We supply network cabling to installers who fit out offices and schools. They want a 19-inch Cat6 patch panel with a light at every port, so that one person can trace a room outlet to its port.

1. 24 RJ45 ports (IEC 60603-7) in 1U. The face is at most 483 x 44 mm, on M6 rack screws at 465.1 x 31.75 mm, with 450 mm clear between the posts.
2. At most 40 mm deep overall and 750 g.
3. Solid building cable, 23 to 26 AWG, is connected from the rear with a standard 110 tool, with other panels directly above and below. The tool strikes with up to 130 N. Cables are anchored with 3.6 mm ties, and the T568A and T568B colours are shown there.
4. Near-end crosstalk, mated: 74 dB at 10 MHz, 54 dB at 100 MHz, 46 dB at 250 MHz.
5. 1.5 A per contact. PoE up to 57 V and 90 W must neither light a port nor be disturbed.
6. At least 1 N on every plug contact. A latched plug holds 49 N, and the port withstands a 30 N push.
7. The panel has no supply. Our 9 V tracing tool, plugged into the outlet, puts plus on pin 8 and minus, through 330 ohm each, on pins 7, 1 and 3. The port shows green for a sound link, red if patched to a switch, and stays dark if pin 3, 7 or 8 is open. This must work through 100 m of cable and down to 7 V.
8. A handwriting field of at least 12 x 6 mm per port.
9. A damaged port must not scrap the whole panel. Repair takes hand tools only.
10. Indoor use, -10 to 60 °C. Plastic housings and insulators to UL 94 V-0.
11. 20,000 panels a year, at a factory cost of 25 euro or less, tooling apart.

## Design

**What the brief comes down to**

Three forces matter: 49 N pulling a plug out, 30 N pushing one in, and 130 N from the punch-down tool, which drives the panel forward off its rack. The cost leaves about 1 euro per port, frame included.

**Design decisions**

1. **Three modules of eight ports.** One board for 24 ports would be some 440 mm long, and one bad jack would scrap it. Twenty-four self-contained jacks would each need a board, a housing and a clip, which the cost does not allow. Three boards of 146 x 38 mm, 147.3 mm apart, span 440.6 mm and pass the 450 mm opening.

2. **Terminals straight behind the jacks, in two rows.** A port needs eight wires at 3.81 mm pitch, so its block is 30.9 mm long. In one row, 24 blocks would need 742 mm. Two rows, 16 mm above and below the middle, put two ports in each 31 mm, which sets the port pitch at 15.5 mm. Laying the board flat would turn the terminals upward, where the next panel blocks the tool. A second board for the terminals would make 17 + 1.6 + 1.6 + 15.4 = 35.6 mm before any connectors, and would add 192 joints to the signal path. One upright board carries both.

3. **A folded steel face.** The tool's blow at mid-span bends the panel with 130 x 465.1 / 4 = 15,100 N·mm. A flat 1.5 mm face keeps only 23 mm of height beside a window and a light, and would see about 1,700 MPa. With both long edges folded back to 18 mm depth, the section has about 2,700 mm⁴ and sees 15,100 x 11.8 / 2,700 = 66 MPa. The folds end level with the board, so wires can still enter the terminals from the side.

4. **Sheet of 1.5 mm.** The folds stop 12 mm short of the rack screws, and there the flat ear carries the load. A blow near one end gives 130 x 12.05 / (37.2 x 1.5² / 6) = 112 MPa, against a yield of at least 140 for DC01. Sheet of 1.0 mm would see about 250 MPa. Sheet of 2.0 mm adds 111 g and uses up the whole 750 g.

5. **Jacks trapped, not hung on solder.** Each housing has flanges at its foot, and a bezel that slips over all eight jacks overlaps them by 0.7 mm. A pull runs from the latch catches through the flanges and bezel into the frame. Counting only their side faces, the catches see 49 / (2 x 3.2) = 8 MPa in shear. A push runs through the board into a ribbed rear cover. The bezel also backs the board under both terminal rows.

6. **Hairpin contacts that cross.** Each contact is phosphor bronze, 0.48 x 0.5 mm, and its arm slopes at 20 degrees onto a comb. At 1.5 A it carries 1.5 / 0.24 = 6.3 A/mm². I estimate 1.1 to 1.9 N on a plug, at up to 650 MPa of a 700 MPa yield. The legs stand in two rows and shift sideways by one pitch, so 3 crosses 2, 5 crosses 4 and 7 crosses 6. This reverses the sign of the crosstalk behind the plug, and small printed capacitors on the board, which are not in the model yet, trim the rest.

7. **Forks that need no solder.** Jacks and lights are soldered from the rear of the board. Soldering the terminals too would mean a second wave with the jacks facing the bath. The forks therefore have press-fit tails, and go in afterwards. Their 0.32 mm slot is narrower than 26 AWG copper at 0.40 mm.

8. **The light on the jack.** A light on the board would need 24 light pipes. Instead, a tower on each jack holds a bought 3 mm LED 11.8 mm ahead of the board, and its funnels space the leads. The LED's notch opens into the jack window, which leaves no thin web of steel.

9. **Tracing from the tool's own current.** Pin 8 feeds a red and green LED through a diode and a current limiter, which takes its base current from pin 3. Green returns by pin 7. A switch's transformers join 7 to 8, which puts green out, and 2 to 1, which gives red a return. PoE puts no voltage between 7 and 8, so green stays out, and red would need pairs 1-2 and 3-6 both negative, which PoE never applies.

10. **Two screws per module.** M3 studs welded behind the face leave the front clean. They end 5 mm short of the board, so the bezel alone sets the depth. An M3 x 20 screw passes washer, cover and board and engages 20 - 0.5 - 9 - 1.6 - 5 = 3.9 mm. Wave washers keep the clamp as the plastics settle in the heat.

**Making 20,000 a year**

- Frame: progressive die, brushed edges, studs welded on, then powder coat with bare earthing pads behind the rack slots. A slot 1.5 mm wide and 3.25 mm deep relieves each end of the folds.
- Bezel (ABS V0) and cover (PBT-GF30 V0), 60,000 each: straight-pull moulds, so even walls and draft.
- Jack housings, 480,000: PA6 V0, which bears the solder wave. Catches and comb are formed by cores that pass each other, which saves slides.
- Contact carriers, 480,000: PBT-GF30 V0 moulded around contacts still on their strips, so the strip pitch equals the tail pitch of 2.04 mm.
- Contacts, 1.92 million of each kind: progressive die, with gold over nickel only in a stripe, for cost.
- Forks, 3.84 million: stamped from 0.4 mm tinned bronze. The narrow slot rules out much thicker strip.
- Terminal blocks, 480,000: PC V0, cored from below.
- Boards: 1.6 mm FR4, with all soldered parts on the front.
- Labels: die-cut PET film. The cover's is printed, which is not modelled, with two rows of colour fields along each terminal block. Seen from behind, the terminals lead from left to right to pins 5, 4, 1, 2, 3, 6, 7 and 8. Row A reads white-blue, blue, white-green, green, white-orange, orange, white-brown, brown; row B swaps green and orange.
- Bought: LEDs, weld studs, screws, wave washers and chip parts, which are not modelled.

**Putting it together**

1. Weld the studs to the frame and coat it.
2. Mould the carriers around the contacts, turn the hairpins, cut off the strips and press each carrier into a housing.
3. Drop an LED into each tower.
4. Reflow the chip parts, set the jacks, and solder jacks and LEDs in one wave.
5. Press the forks into their blocks, and the blocks into the board from the rear.
6. Test all ports, then slide the bezel on from the front.
7. Put each module into its window from behind, add the cover and drive two screws on wave washers.
8. Apply the labels.

**Check against the brief**

1. Rack fit: met. The face is 482.6 x 43.7 mm before its thin coat, within 483 x 44, the body 441 mm wide for an opening of 450, and slots of 10.2 x 7 mm at 465.1 x 31.75 mm take M6. Ports: 3 x 8 = 24, whose conformity to IEC 60603-7 is to be tested.
2. Depth: met, 34.0 of 40 mm, from jack face to terminal teeth. Mass: met, 640 of 750 g.
3. Wire range, blow and the tool's room beside the next panel, whose terminals stand 44.45 - 2 x 16 = 12.45 mm away: to be tested. The 112 MPa assumes an evenly loaded ear that is free to turn; hard-clamped ears see more near the slots. Ties: met, with 4 mm tunnels, one for every two ports. Colour codes: met, on the cover label around the ties. Each terminal has a field of 3.81 x 3 mm for T568A and one for T568B, and the two rows take 2 x 3 = 6 mm of the (20 - 6) / 2 = 7 mm between the tie bridges and the label's edge.
4. Crosstalk: missed at 10 MHz by estimate, 72.6 dB for pairs 3-6 and 4-5. At 100 and 250 MHz, to be tested: I expect 55 and 46 dB, so there is no margin at the top. The capacitors must be trimmed on measured samples before release.
5. Current: to be tested. PoE: missed. It should not light a port, but one kind of 802.3bt switch that probes its second pair set after powering the first may stay on two pairs. The limiter's path from pin 8 to pin 3 must therefore block voltages well above the tool's 9 V. That circuit has to be worked out and tried on such a switch, and adds parts at every port.
6. Contact force, 49 N pull and 30 N push: to be tested. The springs work close to yield, where bronze relaxes, sooner in the heat, and 1.1 N leaves only 0.1 N for that. This stays open: a longer arm or an alloy that relaxes less has to be worked out, and its force measured after ageing at 60 °C.
7. Tracing: green and dark to be tested, with about 4.6 mA expected at 9 V. Red is weak on an ordinary switch, about 1 mA through 100 m, and at 7 V it is missed. Its path needs a diode and a limiter that drop less voltage yet still block PoE's 57 V, to be worked out and tried at 7 V through 100 m; if they fall short, may the tool's 330 ohm on pin 1 be lowered?
8. Handwriting field: met, 13.5 x 6.8 mm clear above the light, against 12 x 6.
9. Repair: met. Two screws free a module, whose eight cables are then punched down again.
10. Flammability: to be tested. Housings and insulators are of V-0 grades, but that rating depends on thickness, and the jack's comb has teeth of only 0.44 mm, and 0.28 at their tips. Its PA6 must be a grade rated that thin, or the teeth must grow. Temperature range: to be tested.
11. Cost: not costed, so the 25 euro is not shown; parts and assembly have to be priced before release. Moulds without slides, a single solder wave, striped gold and shared bezels serve it.

I have not yet worked the crosstalk capacitors, the springs' reserve of force, the pin 3 block or the stronger red light into the model that follows. All four hold up its release.

design.py (build123d, millimetres) builds the pieces and their assembly, and ends with product, the parts list, where each made piece names the folder of its shop programs. Its other words: bodies: what moves as one, the first standing still; joins: how the copies of a body hold; flexible: thin and springy; order: each copy with the way it comes from, and how far; show: about six seconds of the product at work; stands: false if it is held, hung or bolted down; mounted: what a wall, door or bench holds; yearly: how many are made in a year; spec: the ratings, loads, sizes and flows of such a product; tools: tool points with their payload.

FILE: design.py
"""Cat6 patch panel, 1U: 24 RJ45 ports with tracing LEDs in front, 110 punch-down terminals behind."""
from math import cos, radians, tan

from build123d import *


DRAFT, SHUT_OFF, ROOT_R = 0.5, 3, 0.75  # of the mouldings: draft on plastic, draft where steel shuts on steel, and inside corners

# Frame: EIA-310 panel, 1U
PANEL_L, PANEL_H, PANEL_R = 482.6, 43.7, 4.5
SHEET, FOLD_R = 1.5, 1
RACK_X, RACK_Y = 465.1, 31.75  # EIA-310 hole centres
SLOT_L, SLOT_W = 10.2, 7
FLANGE_L = 441
RELIEF_W, RELIEF_D = SHEET, FOLD_R + 1.5 * SHEET  # a slot at each end of a fold, which would tear without
BOND_D = 11  # bare pads behind the four slots, by which the rack's screws earth the frame
FLANGE_D, FLANGE_R = 18, 2  # depth and rear corners
EDGE_BREAK = 0.25  # brushed onto the cut edges
GROUPS, GROUP_PITCH = 3, 147.3
PORTS, PORT_PITCH = 8, 15.5
WINDOW_L, WINDOW_H, WINDOW_R = 124.2, 16.5, 0.5
LED_Y, LED_NOTCH = 10.5, 3.4
LABEL_L, LABEL_H, LABEL_Y, LABEL_R = 13.5, 8, 15, 0.5
FILM = 0.15  # self-adhesive write-on film

# Board, clamped with bezel and cover to two weld studs (ISO 13918 IT, M3 x 5 x 10)
BOARD_L, BOARD_H, BOARD_T, BOARD_R = 146, 38, 1.6, 2.5
SCREW_PITCH, SCREW_D, SCREW_L, WASHER_T = 134, 3, 20, 0.5
SCREW_HOLE = 4  # takes up the studs' scatter, so that the jacks centre the module in its window
STANDOFF_D, STANDOFF_L, STANDOFF_TAP = 5, 10, 5  # ends short of the board: the bezel alone sets the depth
TAIL = BOARD_T + 1.2  # length of all tails
PIN_HOLE, LEAD_HOLE, IDC_HOLE, PEG_HOLE = 0.9, 0.75, 1.1, 2

# Jack: IEC 60603-7 (RJ45), latch down
JACK_W, JACK_H, JACK_L = 15.3, 16.3, 17  # at its foot; the draft opens the seams
MOUTH_W, MOUTH_H, MOUTH_TOP = 11.9, 6.8, 2.8
LATCH_W, LATCH_H, KEY_W, KEY_H = 6.3, 1.5, 4.06, 2.9
CATCH, CATCH_LEAD, PLUG_ROOM = 2.4, 0.5, 6.7  # a plug has 0.8 of play, in which its latch swings out
PINS, PIN_PITCH = 8, 1.02
NOSE_H, NOSE_L = 2.9, 2.5  # room for the plug's nose
JACK_WALL, FRONT_WALL, ROOF, RAIL = 1.1, 1.5, 0.8, 1
ROOM_W, SPRING_ROOM_W = 12.1, 9.2
COMB_T, COMB_SLOT, COMB_LEAD, COMB_FLOOR, COMB_TOP = 1.6, 0.58, 0.08, 0.45, 2.4  # a plug lifts the tips to 1.7 at most
FOOT_H, FOOT_L = 18.6, 3.3  # flanges, behind the bezel
PEG_D, PEG_L, PEG_PITCH, PEG_Y = 1.8, 1.5, 11, -8.2
CARRIER_L, CARRIER_FLOOR, CARRIER_TOP, CARRIER_PLAY = 2.5, 3.4, 7.7, 0.05  # its pocket
CRUSH_W, CRUSH_H = 0.6, 0.1  # ribs that wedge the carrier until the board shuts it in

# Springs: bronze of spring temper (C5210, yield 700 MPa). Each presses a plug with 1.1 to 1.9 N, at 650 MPa at most
SPRING_W, SPRING_T, SPRING_TIP = 0.48, 0.5, 6.8
SPRING_SLOPE = 20  # degrees, as it sits on the comb
HIGH, HIGH_R, HIGH_PRELOAD = 6.7, 1.8, 1.5  # the odd pins' legs, the radius of their turn, and the degrees by which it stands more open when free
LOW, LOW_R, LOW_PRELOAD = 5.7, 1.25, 0.5  # the even pins', which are stiffer
CROSS_Z, CROSS_L = 11, 2  # here the legs move a pitch sideways, so that 3 crosses 2, 5 crosses 4 and 7 crosses 6: the crosstalk changes sign
LOW_TAIL, STEP_Z, STEP_ANGLE = 4.9, 3.4, 35  # the low legs step down to their row of tails

# LED: T-1 package, on a tower of its jack whose funnels space the leads
LED_D, LED_H, LED_SEAT, LEAD, LEAD_PITCH = 3, 5.2, 11.8, 0.4, 1.27
TOWER_W, TOWER_TOP, GUIDE_W, GUIDE_L, GUIDE_ANGLE = 5.6, 12.1, 1.05, 2.5, 5

# Punch-down terminals: 110 style, four pairs a block, solid wire of 23 to 26 AWG
WAYS, IDC_PITCH, IDC_ROW = 8, 3.81, 16
BLOCK_L, BLOCK_W, BLOCK_H, LOW_TOOTH = 30.9, 5.8, 15.4, 14.2
TOOTH_W = 3.8  # leaves a ledge on each side, on which the tool trims the wire
WIRE_SLOT, WIRE_FLOOR, FUNNEL_W, FUNNEL_Z = 1, 9.4, 3.2, 13
GRIP_SLOT, GRIP_T = 0.65, 0.6  # ribs on both sides of the fork, which pinch the insulation
CORE_L, CORE_W, CORE_H, GROOVE_T = 1.8, 3, 7, 0.55
FORK_W, FORK_NECK_W, FORK_TIP_W, FORK_T, FORK_H = 3, 2.5, 1.9, 0.4, 11.8
# Short arms, 850 N/mm at the throat, cut the insulation and flatten the copper: 22 N on 26 AWG, 45 N on 23 AWG, where they give 0.03
FORK_SLOT, FORK_ROOT, FORK_V_W, FORK_V_H = 0.32, 8.4, 1.3, 1.3
FORK_BARB, FORK_BARB_Z, FORK_BARB_L, FORK_RAMP = 0.19, 1.7, 0.8, 0.9
PRESS_W, PRESS_L, EYE_W, EYE_L, EYE_Z = 1.2, 1.4, 0.4, 2.2, -0.7  # press-fit tail (IEC 60352-5), which needs no solder

# Bezel and rear cover
BEZEL_H, BEZEL_WALL, SHROUD_H, RIB = 15, 1.5, 17.2, 1.2
POCKET_W, POCKET_FLOOR = 7.6, 2
TOWER_PLAY, CHIP_ROOM = 0.4, 14.8  # the upper ribs bridge the chip parts, up to this height
COVER_W, COVER_H, COVER_WALL, COVER_RIB, BOSS_D = 25.8, 9, 1.5, 1, 7
TIE_W, TIE_H, TIE_L, TIE_RAMP = 4, 1.6, 3, 0.8  # a bridge for every two ports, for cable ties up to 3.6 wide
WIRING_L, WIRING_H, WIRING_GAP_L, WIRING_GAP_H = 124, 20, 8, 6


def row(count, pitch):
    return [(i - (count - 1) / 2) * pitch for i in range(count)]


GROUP_X, PORT_X, PIN_X = row(GROUPS, GROUP_PITCH), row(PORTS, PORT_PITCH), row(PINS, PIN_PITCH)
SCREW_X, PEG_X, LEAD_X, WAY_X = row(2, SCREW_PITCH), row(2, PEG_PITCH), row(3, LEAD_PITCH), row(WAYS, IDC_PITCH)
BLOCK_X = row(PORTS // 2, 2 * PORT_PITCH)
BLOCK_AT = [(x, y) for x in BLOCK_X for y in (IDC_ROW, -IDC_ROW)]
PIN_AT = [(x + PIN_PITCH, LOW_TAIL) if i % 2 else (x - PIN_PITCH, HIGH) for i, x in enumerate(PIN_X)]  # tails; pin 1 at the left
MOUTH_FLOOR, CATCH_Z = MOUTH_TOP - MOUTH_H, JACK_L - CATCH
STOP_Z = CATCH_Z - PLUG_ROOM
RAIL_TOP = MOUTH_TOP + JACK_WALL
FORK_FLANK = [(EYE_W / 2, -TAIL), (PRESS_W / 2, -PRESS_L), (PRESS_W / 2, 0), (FORK_W / 2, 0),
              (FORK_W / 2, FORK_BARB_Z), (FORK_W / 2 + FORK_BARB, FORK_BARB_Z), (FORK_W / 2 + FORK_BARB, FORK_BARB_Z + FORK_BARB_L),
              (FORK_W / 2, FORK_BARB_Z + FORK_BARB_L + FORK_RAMP), (FORK_W / 2, FORK_ROOT), (FORK_NECK_W / 2, WIRE_FLOOR), (FORK_TIP_W / 2, FORK_H)]
ON_FLOOR = (Align.CENTER, Align.CENTER, Align.MIN)


def prism(w, y0, y1, z0, z1, x=0, r=0, end_r=0, draft=DRAFT):
    """A block w wide from y0 to y1 that narrows by its draft from z0 to z1; r rounds its corners, end_r its end."""
    with BuildPart() as block:
        with BuildSketch(Plane((x, (y0 + y1) / 2, z0), x_dir=(1, 0, 0), z_dir=(0, 0, z1 - z0))):
            RectangleRounded(w, y1 - y0, r) if r else Rectangle(w, y1 - y0)
        extrude(amount=abs(z1 - z0), taper=draft)
        if end_r:
            fillet(block.edges().group_by(Axis.Z)[-1 if z1 > z0 else 0], end_r)
    return block.part


def make_frame():
    top, outer = PANEL_H / 2, FOLD_R + SHEET
    with BuildPart() as flanges:
        with BuildSketch(Plane.YZ):
            with Locations((top - outer, outer)):
                Circle(outer)
                Circle(FOLD_R, mode=Mode.SUBTRACT)
                Rectangle(outer, outer, align=(Align.MIN, Align.MAX), mode=Mode.INTERSECT)
            with Locations((top, outer)):
                Rectangle(SHEET, FLANGE_D - outer, align=(Align.MAX, Align.MIN))
        extrude(amount=FLANGE_L / 2, both=True)
        fillet(flanges.edges().filter_by(Axis.Y).group_by(Axis.Z)[-1], FLANGE_R)
        chamfer(flanges.edges().filter_by(Axis.X).group_by(Axis.Z)[-1], EDGE_BREAK)
        mirror(about=Plane.XZ)
    with BuildPart() as frame:
        with BuildSketch():
            RectangleRounded(PANEL_L, PANEL_H, PANEL_R)
            with GridLocations(0, PANEL_H, 1, 2):
                Rectangle(FLANGE_L, 2 * outer, mode=Mode.SUBTRACT)
            with GridLocations(FLANGE_L + RELIEF_W, PANEL_H, 2, 2):
                SlotOverall(2 * RELIEF_D, RELIEF_W, rotation=90, mode=Mode.SUBTRACT)
            with GridLocations(RACK_X, RACK_Y, 2, 2):
                SlotOverall(SLOT_L, SLOT_W, mode=Mode.SUBTRACT)
            with GridLocations(GROUP_PITCH, 0, GROUPS, 1):
                RectangleRounded(WINDOW_L, WINDOW_H, WINDOW_R, mode=Mode.SUBTRACT)
                with Locations([(x, LED_Y / 2) for x in PORT_X]):  # an arch for each LED
                    SlotCenterToCenter(LED_Y, LED_NOTCH, rotation=90, mode=Mode.SUBTRACT)
        extrude(amount=SHEET)
        chamfer(frame.edges().filter_by(Plane.XY).filter_by(lambda e: e.length < FLANGE_L / 2), EDGE_BREAK)  # all but the folds' roots
        add(flanges.part)
    return frame.part


def jack_rooms():
    """What is hollowed out of the jack from behind. The two rooms that open into the mouth lean, because their cores shut on the mouth's."""
    inner, beside, behind = JACK_H / 2 - JACK_WALL, (ROOM_W - LATCH_W) / 2 - FRONT_WALL, STOP_Z - COMB_T
    under, neck = CARRIER_FLOOR - RAIL, SPRING_ROOM_W - 2 * STOP_Z * tan(radians(DRAFT))
    return [
        prism(ROOM_W - 2 * CARRIER_PLAY, RAIL_TOP, JACK_H / 2 - ROOF, 0, JACK_L - FRONT_WALL),  # for the springs' legs
        prism(neck, COMB_TOP, HIGH, STOP_Z, JACK_L - FRONT_WALL, draft=SHUT_OFF),  # for their arms
        prism(neck, COMB_TOP, HIGH, STOP_Z, 0, draft=-DRAFT),  # over the comb
        prism(SPRING_ROOM_W, COMB_FLOOR, LOW, 0, behind),  # for their tips
        prism(ROOM_W, CARRIER_FLOOR, CARRIER_TOP, 0, CARRIER_L + CARRIER_PLAY, draft=0),  # for the carrier
        prism(ROOM_W, COMB_FLOOR - RAIL / 4, under, 0, behind),  # behind the comb
        prism(ROOM_W, -inner, under, 0, STOP_Z - NOSE_L - JACK_WALL),  # behind the plug's stop
        *[prism(beside, -inner + RAIL, COMB_FLOOR, 0, behind, x) for x in row(2, ROOM_W - beside)],  # beside the nose
        prism(ROOM_W, -inner, MOUTH_FLOOR - RAIL, 0, CATCH_Z),  # behind the catches
        prism(LATCH_W, -inner + RAIL, MOUTH_FLOOR, CATCH_Z, 0, draft=-SHUT_OFF),  # for the latch
        comb_slots(),
    ]


def comb_slots():
    """Deep enough to guide the springs through their whole travel, and flared at the top."""
    flank = [(COMB_SLOT / 2, COMB_FLOOR), (COMB_SLOT / 2, COMB_TOP - 4 * COMB_LEAD), (COMB_SLOT / 2 + COMB_LEAD, COMB_TOP), (COMB_SLOT / 2 + COMB_LEAD, MOUTH_TOP)]
    with BuildPart() as slots:
        with BuildSketch(Plane.XY.offset(STOP_Z)), Locations([(x, 0) for x in PIN_X]):
            Polygon(*flank, *[(-x, y) for x, y in reversed(flank)], align=None)
        extrude(amount=-COMB_T)
    return slots.part


def make_jack_housing():
    with BuildPart() as jack:
        add(prism(JACK_W, -JACK_H / 2, JACK_H / 2, 0, JACK_L))
        add(prism(JACK_W, -FOOT_H / 2, FOOT_H / 2, 0, FOOT_L))
        add(prism(TOWER_W, HIGH, TOWER_TOP, 0, LED_SEAT))
        guide = LED_Y - GUIDE_W / 2, LED_Y + GUIDE_W / 2
        add(prism(2 * LEAD_PITCH + GUIDE_W, *guide, GUIDE_L, LED_SEAT, draft=-DRAFT), mode=Mode.SUBTRACT)
        add([prism(GUIDE_W, *guide, GUIDE_L, 0, x, draft=GUIDE_ANGLE) for x in LEAD_X], mode=Mode.SUBTRACT)
        add(prism(MOUTH_W, MOUTH_FLOOR, MOUTH_TOP, STOP_Z, JACK_L, draft=-DRAFT), mode=Mode.SUBTRACT)
        add(prism(LATCH_W, MOUTH_FLOOR, MOUTH_FLOOR + NOSE_H, STOP_Z, STOP_Z - NOSE_L, draft=0), mode=Mode.SUBTRACT)
        with BuildSketch(Plane.XY.offset(CATCH_Z)), Locations((0, MOUTH_FLOOR)):
            Rectangle(LATCH_W, LATCH_H, align=(Align.CENTER, Align.MAX))
            Rectangle(KEY_W, KEY_H, align=(Align.CENTER, Align.MAX))
        extrude(amount=CATCH, mode=Mode.SUBTRACT)
        catches = jack.edges().group_by(Axis.Z)[-1].filter_by(lambda e: abs(e.center().Y - MOUTH_FLOOR + LATCH_H) < 0.01)
        chamfer(catches, CATCH_LEAD)
        add(jack_rooms(), mode=Mode.SUBTRACT)
        with Locations([(x, PEG_Y, -PEG_L) for x in PEG_X]):
            Cylinder(PEG_D / 2, PEG_L, align=ON_FLOOR)
        chamfer(jack.edges().group_by(Axis.Z)[0], PEG_D / 6)
    return jack.part


def spring_path(leg, tail):
    """Corners of a hairpin spring's middle line in y and z: from its tail up to the crossing, and from there on to its tip."""
    tip = COMB_FLOOR + SPRING_T / 2 * cos(radians(SPRING_SLOPE))
    apex = SPRING_TIP + (leg - tip) / tan(radians(SPRING_SLOPE))
    step = [(tail, STEP_Z), (leg, STEP_Z + (leg - tail) / tan(radians(STEP_ANGLE)))] if tail != leg else []
    return [(tail, -TAIL), *step, (leg, CROSS_Z)], [(leg, CROSS_Z + CROSS_L), (leg, apex), (tip, SPRING_TIP)]


def hairpin(leg, tail, radius, shift):
    """The arm lies at x = 0, the tail at x = shift."""
    with BuildPart() as spring:
        for x, corners in zip((shift, 0), spring_path(leg, tail)):
            with BuildLine(Plane.YZ.offset(x)):
                FilletPolyline(corners, radius=radius) if len(corners) > 2 else Line(corners)
            with BuildSketch(Plane.XY.offset(corners[0][1])), Locations((x, corners[0][0])):
                Rectangle(SPRING_W, SPRING_T)
            sweep()
        for x, z in ((shift, CROSS_Z), (0, CROSS_Z + CROSS_L)):
            with BuildSketch(Plane.XY.offset(z)), Locations((x, leg)):
                Rectangle(SPRING_W, SPRING_T)
        loft(ruled=True)
    return spring.part


def make_low_spring_contact():
    return hairpin(LOW, LOW_TAIL, LOW_R, PIN_PITCH)


def make_high_spring_contact():
    return hairpin(HIGH, HIGH, HIGH_R, -PIN_PITCH)


def spring_set():
    high, low = make_high_spring_contact(), make_low_spring_contact()
    return [Pos(x, 0) * (low if i % 2 else high) for i, x in enumerate(PIN_X)]


def make_contact_carrier():
    top, bottom, springs = CARRIER_TOP - CARRIER_PLAY, CARRIER_FLOOR + CARRIER_PLAY, spring_set()
    with BuildPart() as carrier:
        with BuildSketch(Plane.XZ.offset(-HIGH)) as section:
            Rectangle(ROOM_W - 2 * CARRIER_PLAY, CARRIER_L, align=(Align.CENTER, Align.MIN))
        extrude(amount=HIGH - bottom, taper=DRAFT)
        extrude(section.sketch, amount=HIGH - top, taper=DRAFT)
        for y, out in ((top, CRUSH_H), (bottom, -CRUSH_H)):
            with BuildSketch(*[Plane.YZ.offset(x) for x in row(2, ROOM_W - 2 * CRUSH_W)]):
                Polygon((y, CRUSH_W), (y + out, CRUSH_W), (y + out, CARRIER_L - CRUSH_W), (y, CARRIER_L - CRUSH_H), align=None)
            extrude(amount=CRUSH_W / 2, both=True)
        add(springs, mode=Mode.SUBTRACT)
    return carrier.part


def make_idc_contact():
    """A fork: the V cuts the insulation, the arms pinch the copper, the barbs bite into the block, the eye springs in the board."""
    with BuildPart() as fork:
        with BuildSketch(Plane.XZ):
            Polygon((0, -TAIL), *FORK_FLANK, (FORK_V_W / 2, FORK_H), (FORK_SLOT / 2, FORK_H - FORK_V_H),
                    (FORK_SLOT / 2, FORK_ROOT), (0, FORK_ROOT), align=None)
            mirror(about=Plane.YZ)
            with Locations((0, FORK_ROOT)):
                Circle(FORK_SLOT / 2, mode=Mode.SUBTRACT)
            with Locations((0, EYE_Z)):
                SlotOverall(EYE_L, EYE_W, rotation=90, mode=Mode.SUBTRACT)
        extrude(amount=FORK_T / 2, both=True)
    return fork.part


def make_idc_block():
    with BuildPart() as block:
        add(prism(BLOCK_L, -BLOCK_W / 2, BLOCK_W / 2, 0, WIRE_FLOOR))
        add(prism(BLOCK_L, -TOOTH_W / 2, TOOTH_W / 2, 0, BLOCK_H))
        for slot, reach in ((GRIP_SLOT / 2, TOOTH_W / 2), (WIRE_SLOT / 2, TOOTH_W / 2 - GRIP_T)):
            neck = slot + (FUNNEL_Z - WIRE_FLOOR) * tan(radians(DRAFT))
            with BuildSketch(Plane.XZ), Locations([(x, 0) for x in WAY_X]):
                Polygon((-slot, WIRE_FLOOR), (slot, WIRE_FLOOR), (neck, FUNNEL_Z), (FUNNEL_W / 2, BLOCK_H),
                        (-FUNNEL_W / 2, BLOCK_H), (-neck, FUNNEL_Z), align=None)
            extrude(amount=reach, both=True, mode=Mode.SUBTRACT)
        with Locations([(x, 0, LOW_TOOTH) for x in row(WAYS // 2 + 1, 2 * IDC_PITCH)]):  # the high teeth split the pairs
            Box(IDC_PITCH, TOOTH_W, BLOCK_H - LOW_TOOTH, align=ON_FLOOR, mode=Mode.SUBTRACT)
        for x in WAY_X:
            add(prism(CORE_L, -CORE_W / 2, CORE_W / 2, 0, CORE_H, x), mode=Mode.SUBTRACT)
            add(prism(FORK_W, -GROOVE_T / 2, GROOVE_T / 2, CORE_H, 0, x, draft=-DRAFT), mode=Mode.SUBTRACT)
            add(prism(FORK_W, -GROOVE_T / 2, GROOVE_T / 2, CORE_H, WIRE_FLOOR, x, draft=0), mode=Mode.SUBTRACT)
            add(prism(FORK_NECK_W, -GROOVE_T / 2, GROOVE_T / 2, WIRE_FLOOR, BLOCK_H, x, draft=-DRAFT), mode=Mode.SUBTRACT)
    return block.part


def make_board():
    with BuildPart() as board:
        with BuildSketch():
            RectangleRounded(BOARD_L, BOARD_H, BOARD_R)
            for d, places in ((SCREW_HOLE, [(x, 0) for x in SCREW_X]),
                              (PIN_HOLE, [(port + x, y) for port in PORT_X for x, y in PIN_AT]),
                              (PEG_HOLE, [(port + x, PEG_Y) for port in PORT_X for x in PEG_X]),
                              (LEAD_HOLE, [(port + x, LED_Y) for port in PORT_X for x in LEAD_X]),
                              (IDC_HOLE, [(x + way, y) for x, y in BLOCK_AT for way in WAY_X])):
                with Locations(places):
                    Circle(d / 2, mode=Mode.SUBTRACT)
        extrude(amount=BOARD_T)
    return board.part


def pocket(x0, x1, y0, y1, rim, floor):
    """A room of the bezel, rounded in its corners and at its floor."""
    return prism(x1 - x0, y0, y1, rim, floor, (x0 + x1) / 2, r=BOARD_R - BEZEL_WALL, end_r=ROOT_R)


def end_spans():
    near, far = WINDOW_L / 2 + RIB, BOARD_L / 2 - BEZEL_WALL
    return [(-far, -near), (near, far)]


def stud_pockets():
    return [pocket(*span, -POCKET_W / 2, POCKET_W / 2, BEZEL_H, POCKET_FLOOR) for span in end_spans()]

def make_bezel():
    """Slips over jacks and LEDs, traps the jacks' flanges, and backs the board under both rows of terminals."""
    end, side, under = BOARD_L / 2 - BEZEL_WALL, BOARD_H / 2 - BEZEL_WALL, LED_SEAT - BEZEL_WALL
    shroud, post = SHROUD_H / 2 + RIB, POCKET_W / 2 + RIB
    ribs = [-(WINDOW_L + RIB) / 2, *row(PORTS - 1, PORT_PITCH), (WINDOW_L + RIB) / 2]
    with BuildPart() as bezel:
        add([prism(BOARD_L, -BOARD_H / 2, BOARD_H / 2, LED_SEAT, rim, r=BOARD_R) for rim in (0, BEZEL_H)])
        for span in ((-side, -shroud), (shroud, side)):
            add([pocket(left + RIB / 2, right - RIB / 2, *span, 0, under) for left, right in zip(ribs, ribs[1:])], mode=Mode.SUBTRACT)
        for span in ((-side, -post), (post, side)):  # between them stand hollow posts, which carry the screws' clamp from the board to the frame
            add([pocket(-end, end, *span, BEZEL_H, LED_SEAT), *[pocket(*x, *span, 0, under) for x in end_spans()]], mode=Mode.SUBTRACT)
        add(stud_pockets(), mode=Mode.SUBTRACT)
        with Locations([(x, 0) for x in SCREW_X]):
            Cylinder(SCREW_HOLE / 2, POCKET_FLOOR, align=ON_FLOOR, mode=Mode.SUBTRACT)
        add([prism(WINDOW_L, -WINDOW_H / 2, WINDOW_H / 2, LED_SEAT, rim, r=WINDOW_R / 2, draft=-DRAFT) for rim in (0, BEZEL_H)], mode=Mode.SUBTRACT)
        add(pocket(-WINDOW_L / 2, WINDOW_L / 2, -SHROUD_H / 2, SHROUD_H / 2, 0, under), mode=Mode.SUBTRACT)
        add(prism(WINDOW_L, -shroud - RIB, CHIP_ROOM, 0, FOOT_L), mode=Mode.SUBTRACT)  # for the jacks' flanges
        add(prism(SCREW_PITCH, SHROUD_H / 2, CHIP_ROOM, 0, FOOT_L), mode=Mode.SUBTRACT)  # for the chip parts
        add([prism(TOWER_W + 2 * TOWER_PLAY, 0, TOWER_TOP + 1.5 * TOWER_PLAY, LED_SEAT, 0, x, r=ROOT_R, draft=-DRAFT) for x in PORT_X], mode=Mode.SUBTRACT)
    return bezel.part


def cover_room():
    inner = COVER_W / 2 - COVER_WALL
    return prism(BOARD_L - 2 * COVER_WALL, -inner, inner, 0, COVER_H - COVER_WALL, r=BOARD_R - COVER_WALL, end_r=ROOT_R)


def tie_tunnels():
    return [prism(TIE_W, -TIE_L / 2, TIE_L / 2, COVER_H - COVER_WALL, COVER_H + TIE_H, x, draft=0) for x in BLOCK_X]


def make_rear_cover():
    """Hides the solder tails, backs the board against the push of a plug, and anchors the cables."""
    under = COVER_H - COVER_WALL
    with BuildPart() as cover:
        add(prism(BOARD_L, -COVER_W / 2, COVER_W / 2, 0, COVER_H, r=BOARD_R, end_r=COVER_WALL))
        add(cover_room(), mode=Mode.SUBTRACT)
        add([prism(BOARD_L - COVER_WALL, y - COVER_RIB / 2, y + COVER_RIB / 2, under, 0) for y in row(2, BOSS_D - 2 * COVER_RIB)])
        for x in SCREW_X:
            with BuildSketch(Plane.XY.offset(under)), Locations((x, 0)):
                Circle(BOSS_D / 2)
            extrude(amount=-under, taper=DRAFT)
            with Locations((x, 0)):
                Cone(SCREW_HOLE / 2 + COVER_H * tan(radians(DRAFT)), SCREW_HOLE / 2, COVER_H, align=ON_FLOOR, mode=Mode.SUBTRACT)
        add([prism(TIE_W + 2 * COVER_WALL, -TIE_L / 2, TIE_L / 2, COVER_H, COVER_H + TIE_H + COVER_WALL, x) for x in BLOCK_X])
        add(tie_tunnels(), mode=Mode.SUBTRACT)
        lips = cover.edges().filter_by(Axis.X).filter_by_position(Axis.Z, COVER_H - 0.01, COVER_H + 0.01)
        chamfer(lips.filter_by(lambda e: abs(e.length - TIE_W) < 0.01), TIE_RAMP)  # ramps lift a tie's tip out again
    return cover.part


def make_port_label():
    with BuildPart() as label:
        with BuildSketch():
            RectangleRounded(LABEL_L, LABEL_H, LABEL_R)
            with Locations((0, LED_Y - LABEL_Y)):
                Circle(LED_NOTCH / 2, mode=Mode.SUBTRACT)
        extrude(amount=FILM)
    return label.part


def make_wiring_label():
    with BuildPart() as label:
        with BuildSketch():
            RectangleRounded(WIRING_L, WIRING_H, BOARD_R)
            with Locations([(x, 0) for x in BLOCK_X]):
                RectangleRounded(WIRING_GAP_L, WIRING_GAP_H, LABEL_R, mode=Mode.SUBTRACT)
        extrude(amount=FILM)
    return label.part


def make_led():
    with BuildPart() as led:
        Cylinder(LED_D / 2, LED_H, align=ON_FLOOR)
        fillet(led.edges().sort_by(Axis.Z)[-1], LED_D / 2)
        Cylinder(1.9, 1, align=ON_FLOOR)
        with Locations([(x, 0, -LED_SEAT - TAIL) for x in LEAD_X]):
            Box(LEAD, LEAD, LED_SEAT + TAIL, align=ON_FLOOR)
    return led.part


def make_standoff():
    with BuildPart() as stud:
        Cylinder(3.25, 0.8, align=ON_FLOOR)
        Cylinder(STANDOFF_D / 2, STANDOFF_L, align=ON_FLOOR)
        with Locations((0, 0, STANDOFF_L)):
            Hole(SCREW_D / 2, STANDOFF_TAP)
    return stud.part


def make_wave_washer():
    """Pressed flat under its screw."""
    with BuildPart() as washer:
        Cylinder(3.5, WASHER_T, align=ON_FLOOR)
        Hole(1.6)
    return washer.part


def make_screw():
    with BuildPart() as screw:
        Cylinder(2.8, 2.4, align=ON_FLOOR)
        fillet(screw.edges().sort_by(Axis.Z)[-1], 1.3)
        with Locations((0, 0, -SCREW_L)):
            Cylinder(SCREW_D / 2, SCREW_L, align=ON_FLOOR)
        with BuildSketch(Plane.XY.offset(2.4)):
            Rectangle(3, 0.7)
            Rectangle(0.7, 3)
        extrude(amount=-1.4, mode=Mode.SUBTRACT)
    return screw.part


if __name__ == "__main__":
    frame, standoff, bezel, board, cover, screw = make_frame(), make_standoff(), make_bezel(), make_board(), make_rear_cover(), make_screw()
    housing, carrier, low, high = make_jack_housing(), make_contact_carrier(), make_low_spring_contact(), make_high_spring_contact()
    block, fork, led, port_label, wiring_label = make_idc_block(), make_idc_contact(), make_led(), make_port_label(), make_wiring_label()
    washer = make_wave_washer()

    face, backward = Pos(0, 0, PANEL_H / 2) * Rot(90, 0, 0), Rot(0, 180, 0)
    modules = [face * Pos(x, 0, -SHEET - BEZEL_H) for x in GROUP_X]  # the boards' front faces
    rears = [m * Pos(0, 0, -BOARD_T) for m in modules]
    ports = [m * Pos(x, 0) for m in modules for x in PORT_X]
    blocks = [r * Pos(x, y) * backward * Rot(0, 0, 180 if y > 0 else 0) for r in rears for x, y in BLOCK_AT]  # gates outward, away from the cover

    assembly = Compound(children=[
        face * backward * frame,  # Frame-1
        *[m * Pos(x, 0, BEZEL_H) * backward * standoff for m in modules for x in SCREW_X],  # Standoff
        *[m * bezel for m in modules],  # Bezel
        *[r * board for r in rears],  # Board
        *[p * housing for p in ports],  # Jack housing
        *[p * carrier for p in ports],  # Contact carrier
        *[p * Pos(x, 0) * high for p in ports for x in PIN_X[0::2]],  # High spring contact
        *[p * Pos(x, 0) * low for p in ports for x in PIN_X[1::2]],  # Low spring contact
        *[p * Pos(0, LED_Y, LED_SEAT) * led for p in ports],  # LED
        *[b * block for b in blocks],  # IDC block
        *[b * Pos(x, 0) * fork for b in blocks for x in WAY_X],  # IDC contact
        *[r * backward * cover for r in rears],  # Rear cover
        *[r * Pos(x, 0, -COVER_H) * backward * washer for r in rears for x in SCREW_X],  # Wave washer
        *[r * Pos(x, 0, -COVER_H - WASHER_T) * backward * screw for r in rears for x in SCREW_X],  # Screw
        *[r * Pos(0, 0, -COVER_H) * backward * wiring_label for r in rears],  # Wiring label
        *[p * Pos(0, LABEL_Y, SHEET + BEZEL_H) * port_label for p in ports],  # Port label
    ])


def share(name, each, n):
    """The copies of a piece that belong to the n-th jack, block or module."""
    return [f"{name}-{each * (n - 1) + i + 1}" for i in range(each)]


def springs(n):
    return share("High spring contact", PINS // 2, n) + share("Low spring contact", PINS // 2, n)


FRONT, REAR = [0, -1, 0], [0, 1, 0]
joins, order = [], [{"put": ["Frame-1"]}, {"put": share("Standoff", 2 * GROUPS, 1), "from": REAR, "travel": 20}]
for m in range(1, GROUPS + 1):
    pcb, numbers = f"Board-{m}", range(PORTS * (m - 1) + 1, PORTS * m + 1)
    joins += [[stud, "Frame-1", "weld"] for stud in share("Standoff", 2, m)]  # capacitor-discharge stud welds, made before the frame is coated
    joins += [[f"Wiring label-{m}", f"Rear cover-{m}", "glue"]]
    for n in numbers:
        joins += [[f"Contact carrier-{n}", c, "overmould"] for c in springs(n)]
        joins += [[c, seat, "press"] for c in share("IDC contact", WAYS, n) for seat in (f"IDC block-{n}", pcb)]
        joins += [[c, pcb, "solder"] for c in springs(n) + [f"LED-{n}"]]  # in one wave, before the terminals are pressed in
        joins += [[f"Contact carrier-{n}", f"Jack housing-{n}", "press"], [f"Port label-{n}", "Frame-1", "glue"]]
        order += [{"group": f"insert {n}", "steps": [{"put": springs(n)}, {"put": [f"Contact carrier-{n}"], "from": REAR, "travel": 10}]},  # injected round two lead frames that still hang on their strips
                  {"group": f"jack {n}", "steps": [{"put": [f"Jack housing-{n}"]}, {"put": [f"@insert {n}"], "from": REAR, "travel": 20},
                                                   {"put": [f"LED-{n}"], "from": FRONT, "travel": 22}]},
                  {"group": f"terminal {n}", "steps": [{"put": [f"IDC block-{n}"]}, {"put": share("IDC contact", WAYS, n), "from": FRONT, "travel": 15}]}]
    order += [{"group": f"module {m}", "steps": [{"put": [pcb]},
                                                 *[{"put": [f"@jack {n}"], "from": FRONT, "travel": 5} for n in numbers],
                                                 *[{"put": [f"@terminal {n}"], "from": REAR, "travel": 5} for n in numbers],
                                                 {"put": [f"Bezel-{m}"], "from": FRONT, "travel": 20}]},
              {"put": [f"@module {m}"], "from": REAR, "travel": 22}]
order += [{"put": share("Rear cover", GROUPS, 1), "from": REAR, "travel": 20},
          {"put": share("Wave washer", 2 * GROUPS, 1), "from": REAR, "travel": 10},
          {"put": share("Screw", 2 * GROUPS, 1), "from": REAR, "travel": 30},
          {"put": share("Wiring label", GROUPS, 1), "from": REAR, "travel": 10},
          {"put": share("Port label", GROUPS * PORTS, 1), "from": FRONT, "travel": 5}]

product = {
    "name": "Cat6 24-port patch panel with LEDs, 1U",
    "yearly": 20000,
    "pieces": {
        "Frame": {"folder": "frame", "material": "steel DC01", "finish": "#333438 paint"},
        "Bezel": {"folder": "bezel", "material": "ABS V0", "finish": "black plastic"},
        "Jack housing": {"folder": "jack_housing", "material": "PA6 V0", "finish": "#3a3b40 plastic"},
        "Contact carrier": {"folder": "contact_carrier", "material": "PBT-GF30 V0", "finish": "black plastic"},
        "High spring contact": {"folder": "high_spring_contact", "material": "phosphor bronze", "finish": "gold", "flexible": True},
        "Low spring contact": {"folder": "low_spring_contact", "material": "phosphor bronze", "finish": "gold", "flexible": True},
        "Board": {"folder": "board", "material": "FR4", "finish": "#8e1b17 plastic"},
        "IDC block": {"folder": "idc_block", "material": "PC V0", "finish": "#ece6d4 plastic"},
        "IDC contact": {"folder": "idc_contact", "material": "phosphor bronze", "finish": "tin"},
        "Rear cover": {"folder": "rear_cover", "material": "PBT-GF30 V0", "finish": "black plastic"},
        "Port label": {"folder": "port_label", "material": "PET", "finish": "#e6eaf2 plastic"},
        "Wiring label": {"folder": "wiring_label", "material": "PET", "finish": "white plastic"},
        "LED": {"bought": "LED 3 mm, red and green, common anode, leads at 1.27, 2 V 20 mA", "material": "epoxy", "finish": "clear", "grams": 0.15},
        "Standoff": {"bought": "weld stud M3 x 5 x 10, tapped, ISO 13918 IT", "material": "mild steel S235", "finish": "#333438 paint", "grams": 1.4,
                     "threads": [{"male": False, "d": SCREW_D, "pitch": 0.5, "from": [0, 0, STANDOFF_L], "to": [0, 0, STANDOFF_L - STANDOFF_TAP]}]},
        "Wave washer": {"bought": f"DIN137 M{SCREW_D}"},  # keeps the screw tight as the plastics settle
        "Screw": {"bought": f"ISO7045 M{SCREW_D}x{SCREW_L}"},
    },
    "bodies": {"panel": []},
    "joins": joins,
    "order": order,
    "show": [{"light": True, "seconds": 2}, {"light": False, "seconds": 1}, {"light": True, "seconds": 3}],
    "stands": False,
    "mounted": ["Frame-1"],  # by four M6 screws and cage nuts, which belong to the rack
    # Volts and watts are the tracing tool's. The panel has no supply, and passes PoE of up to 57 V and 90 W a port
    "spec": {"size": [PANEL_L, 34, PANEL_H], "grams": 640, "volts": 9, "watts": 0.1,
             "mates": [["Frame-1", "rack 19 1U"], ["Jack housing-1", "RJ45 jack"]],
             "swap": {"pull": FRONT, "grip": "Frame-1", "tools": True},  # its cables must be cut off and punched down again
             "loads": [{"on": "Jack housing-12", "newtons": 49, "way": FRONT},  # pull on a latched plug
                       {"on": "Jack housing-13", "newtons": 30, "way": REAR},  # plugging in
                       {"on": "IDC block-11", "newtons": 130, "way": FRONT}],  # punch-down tool
             "amps": {"High spring contact-1": 1.5, "Low spring contact-1": 1.5, "IDC contact-1": 1.5}},
}
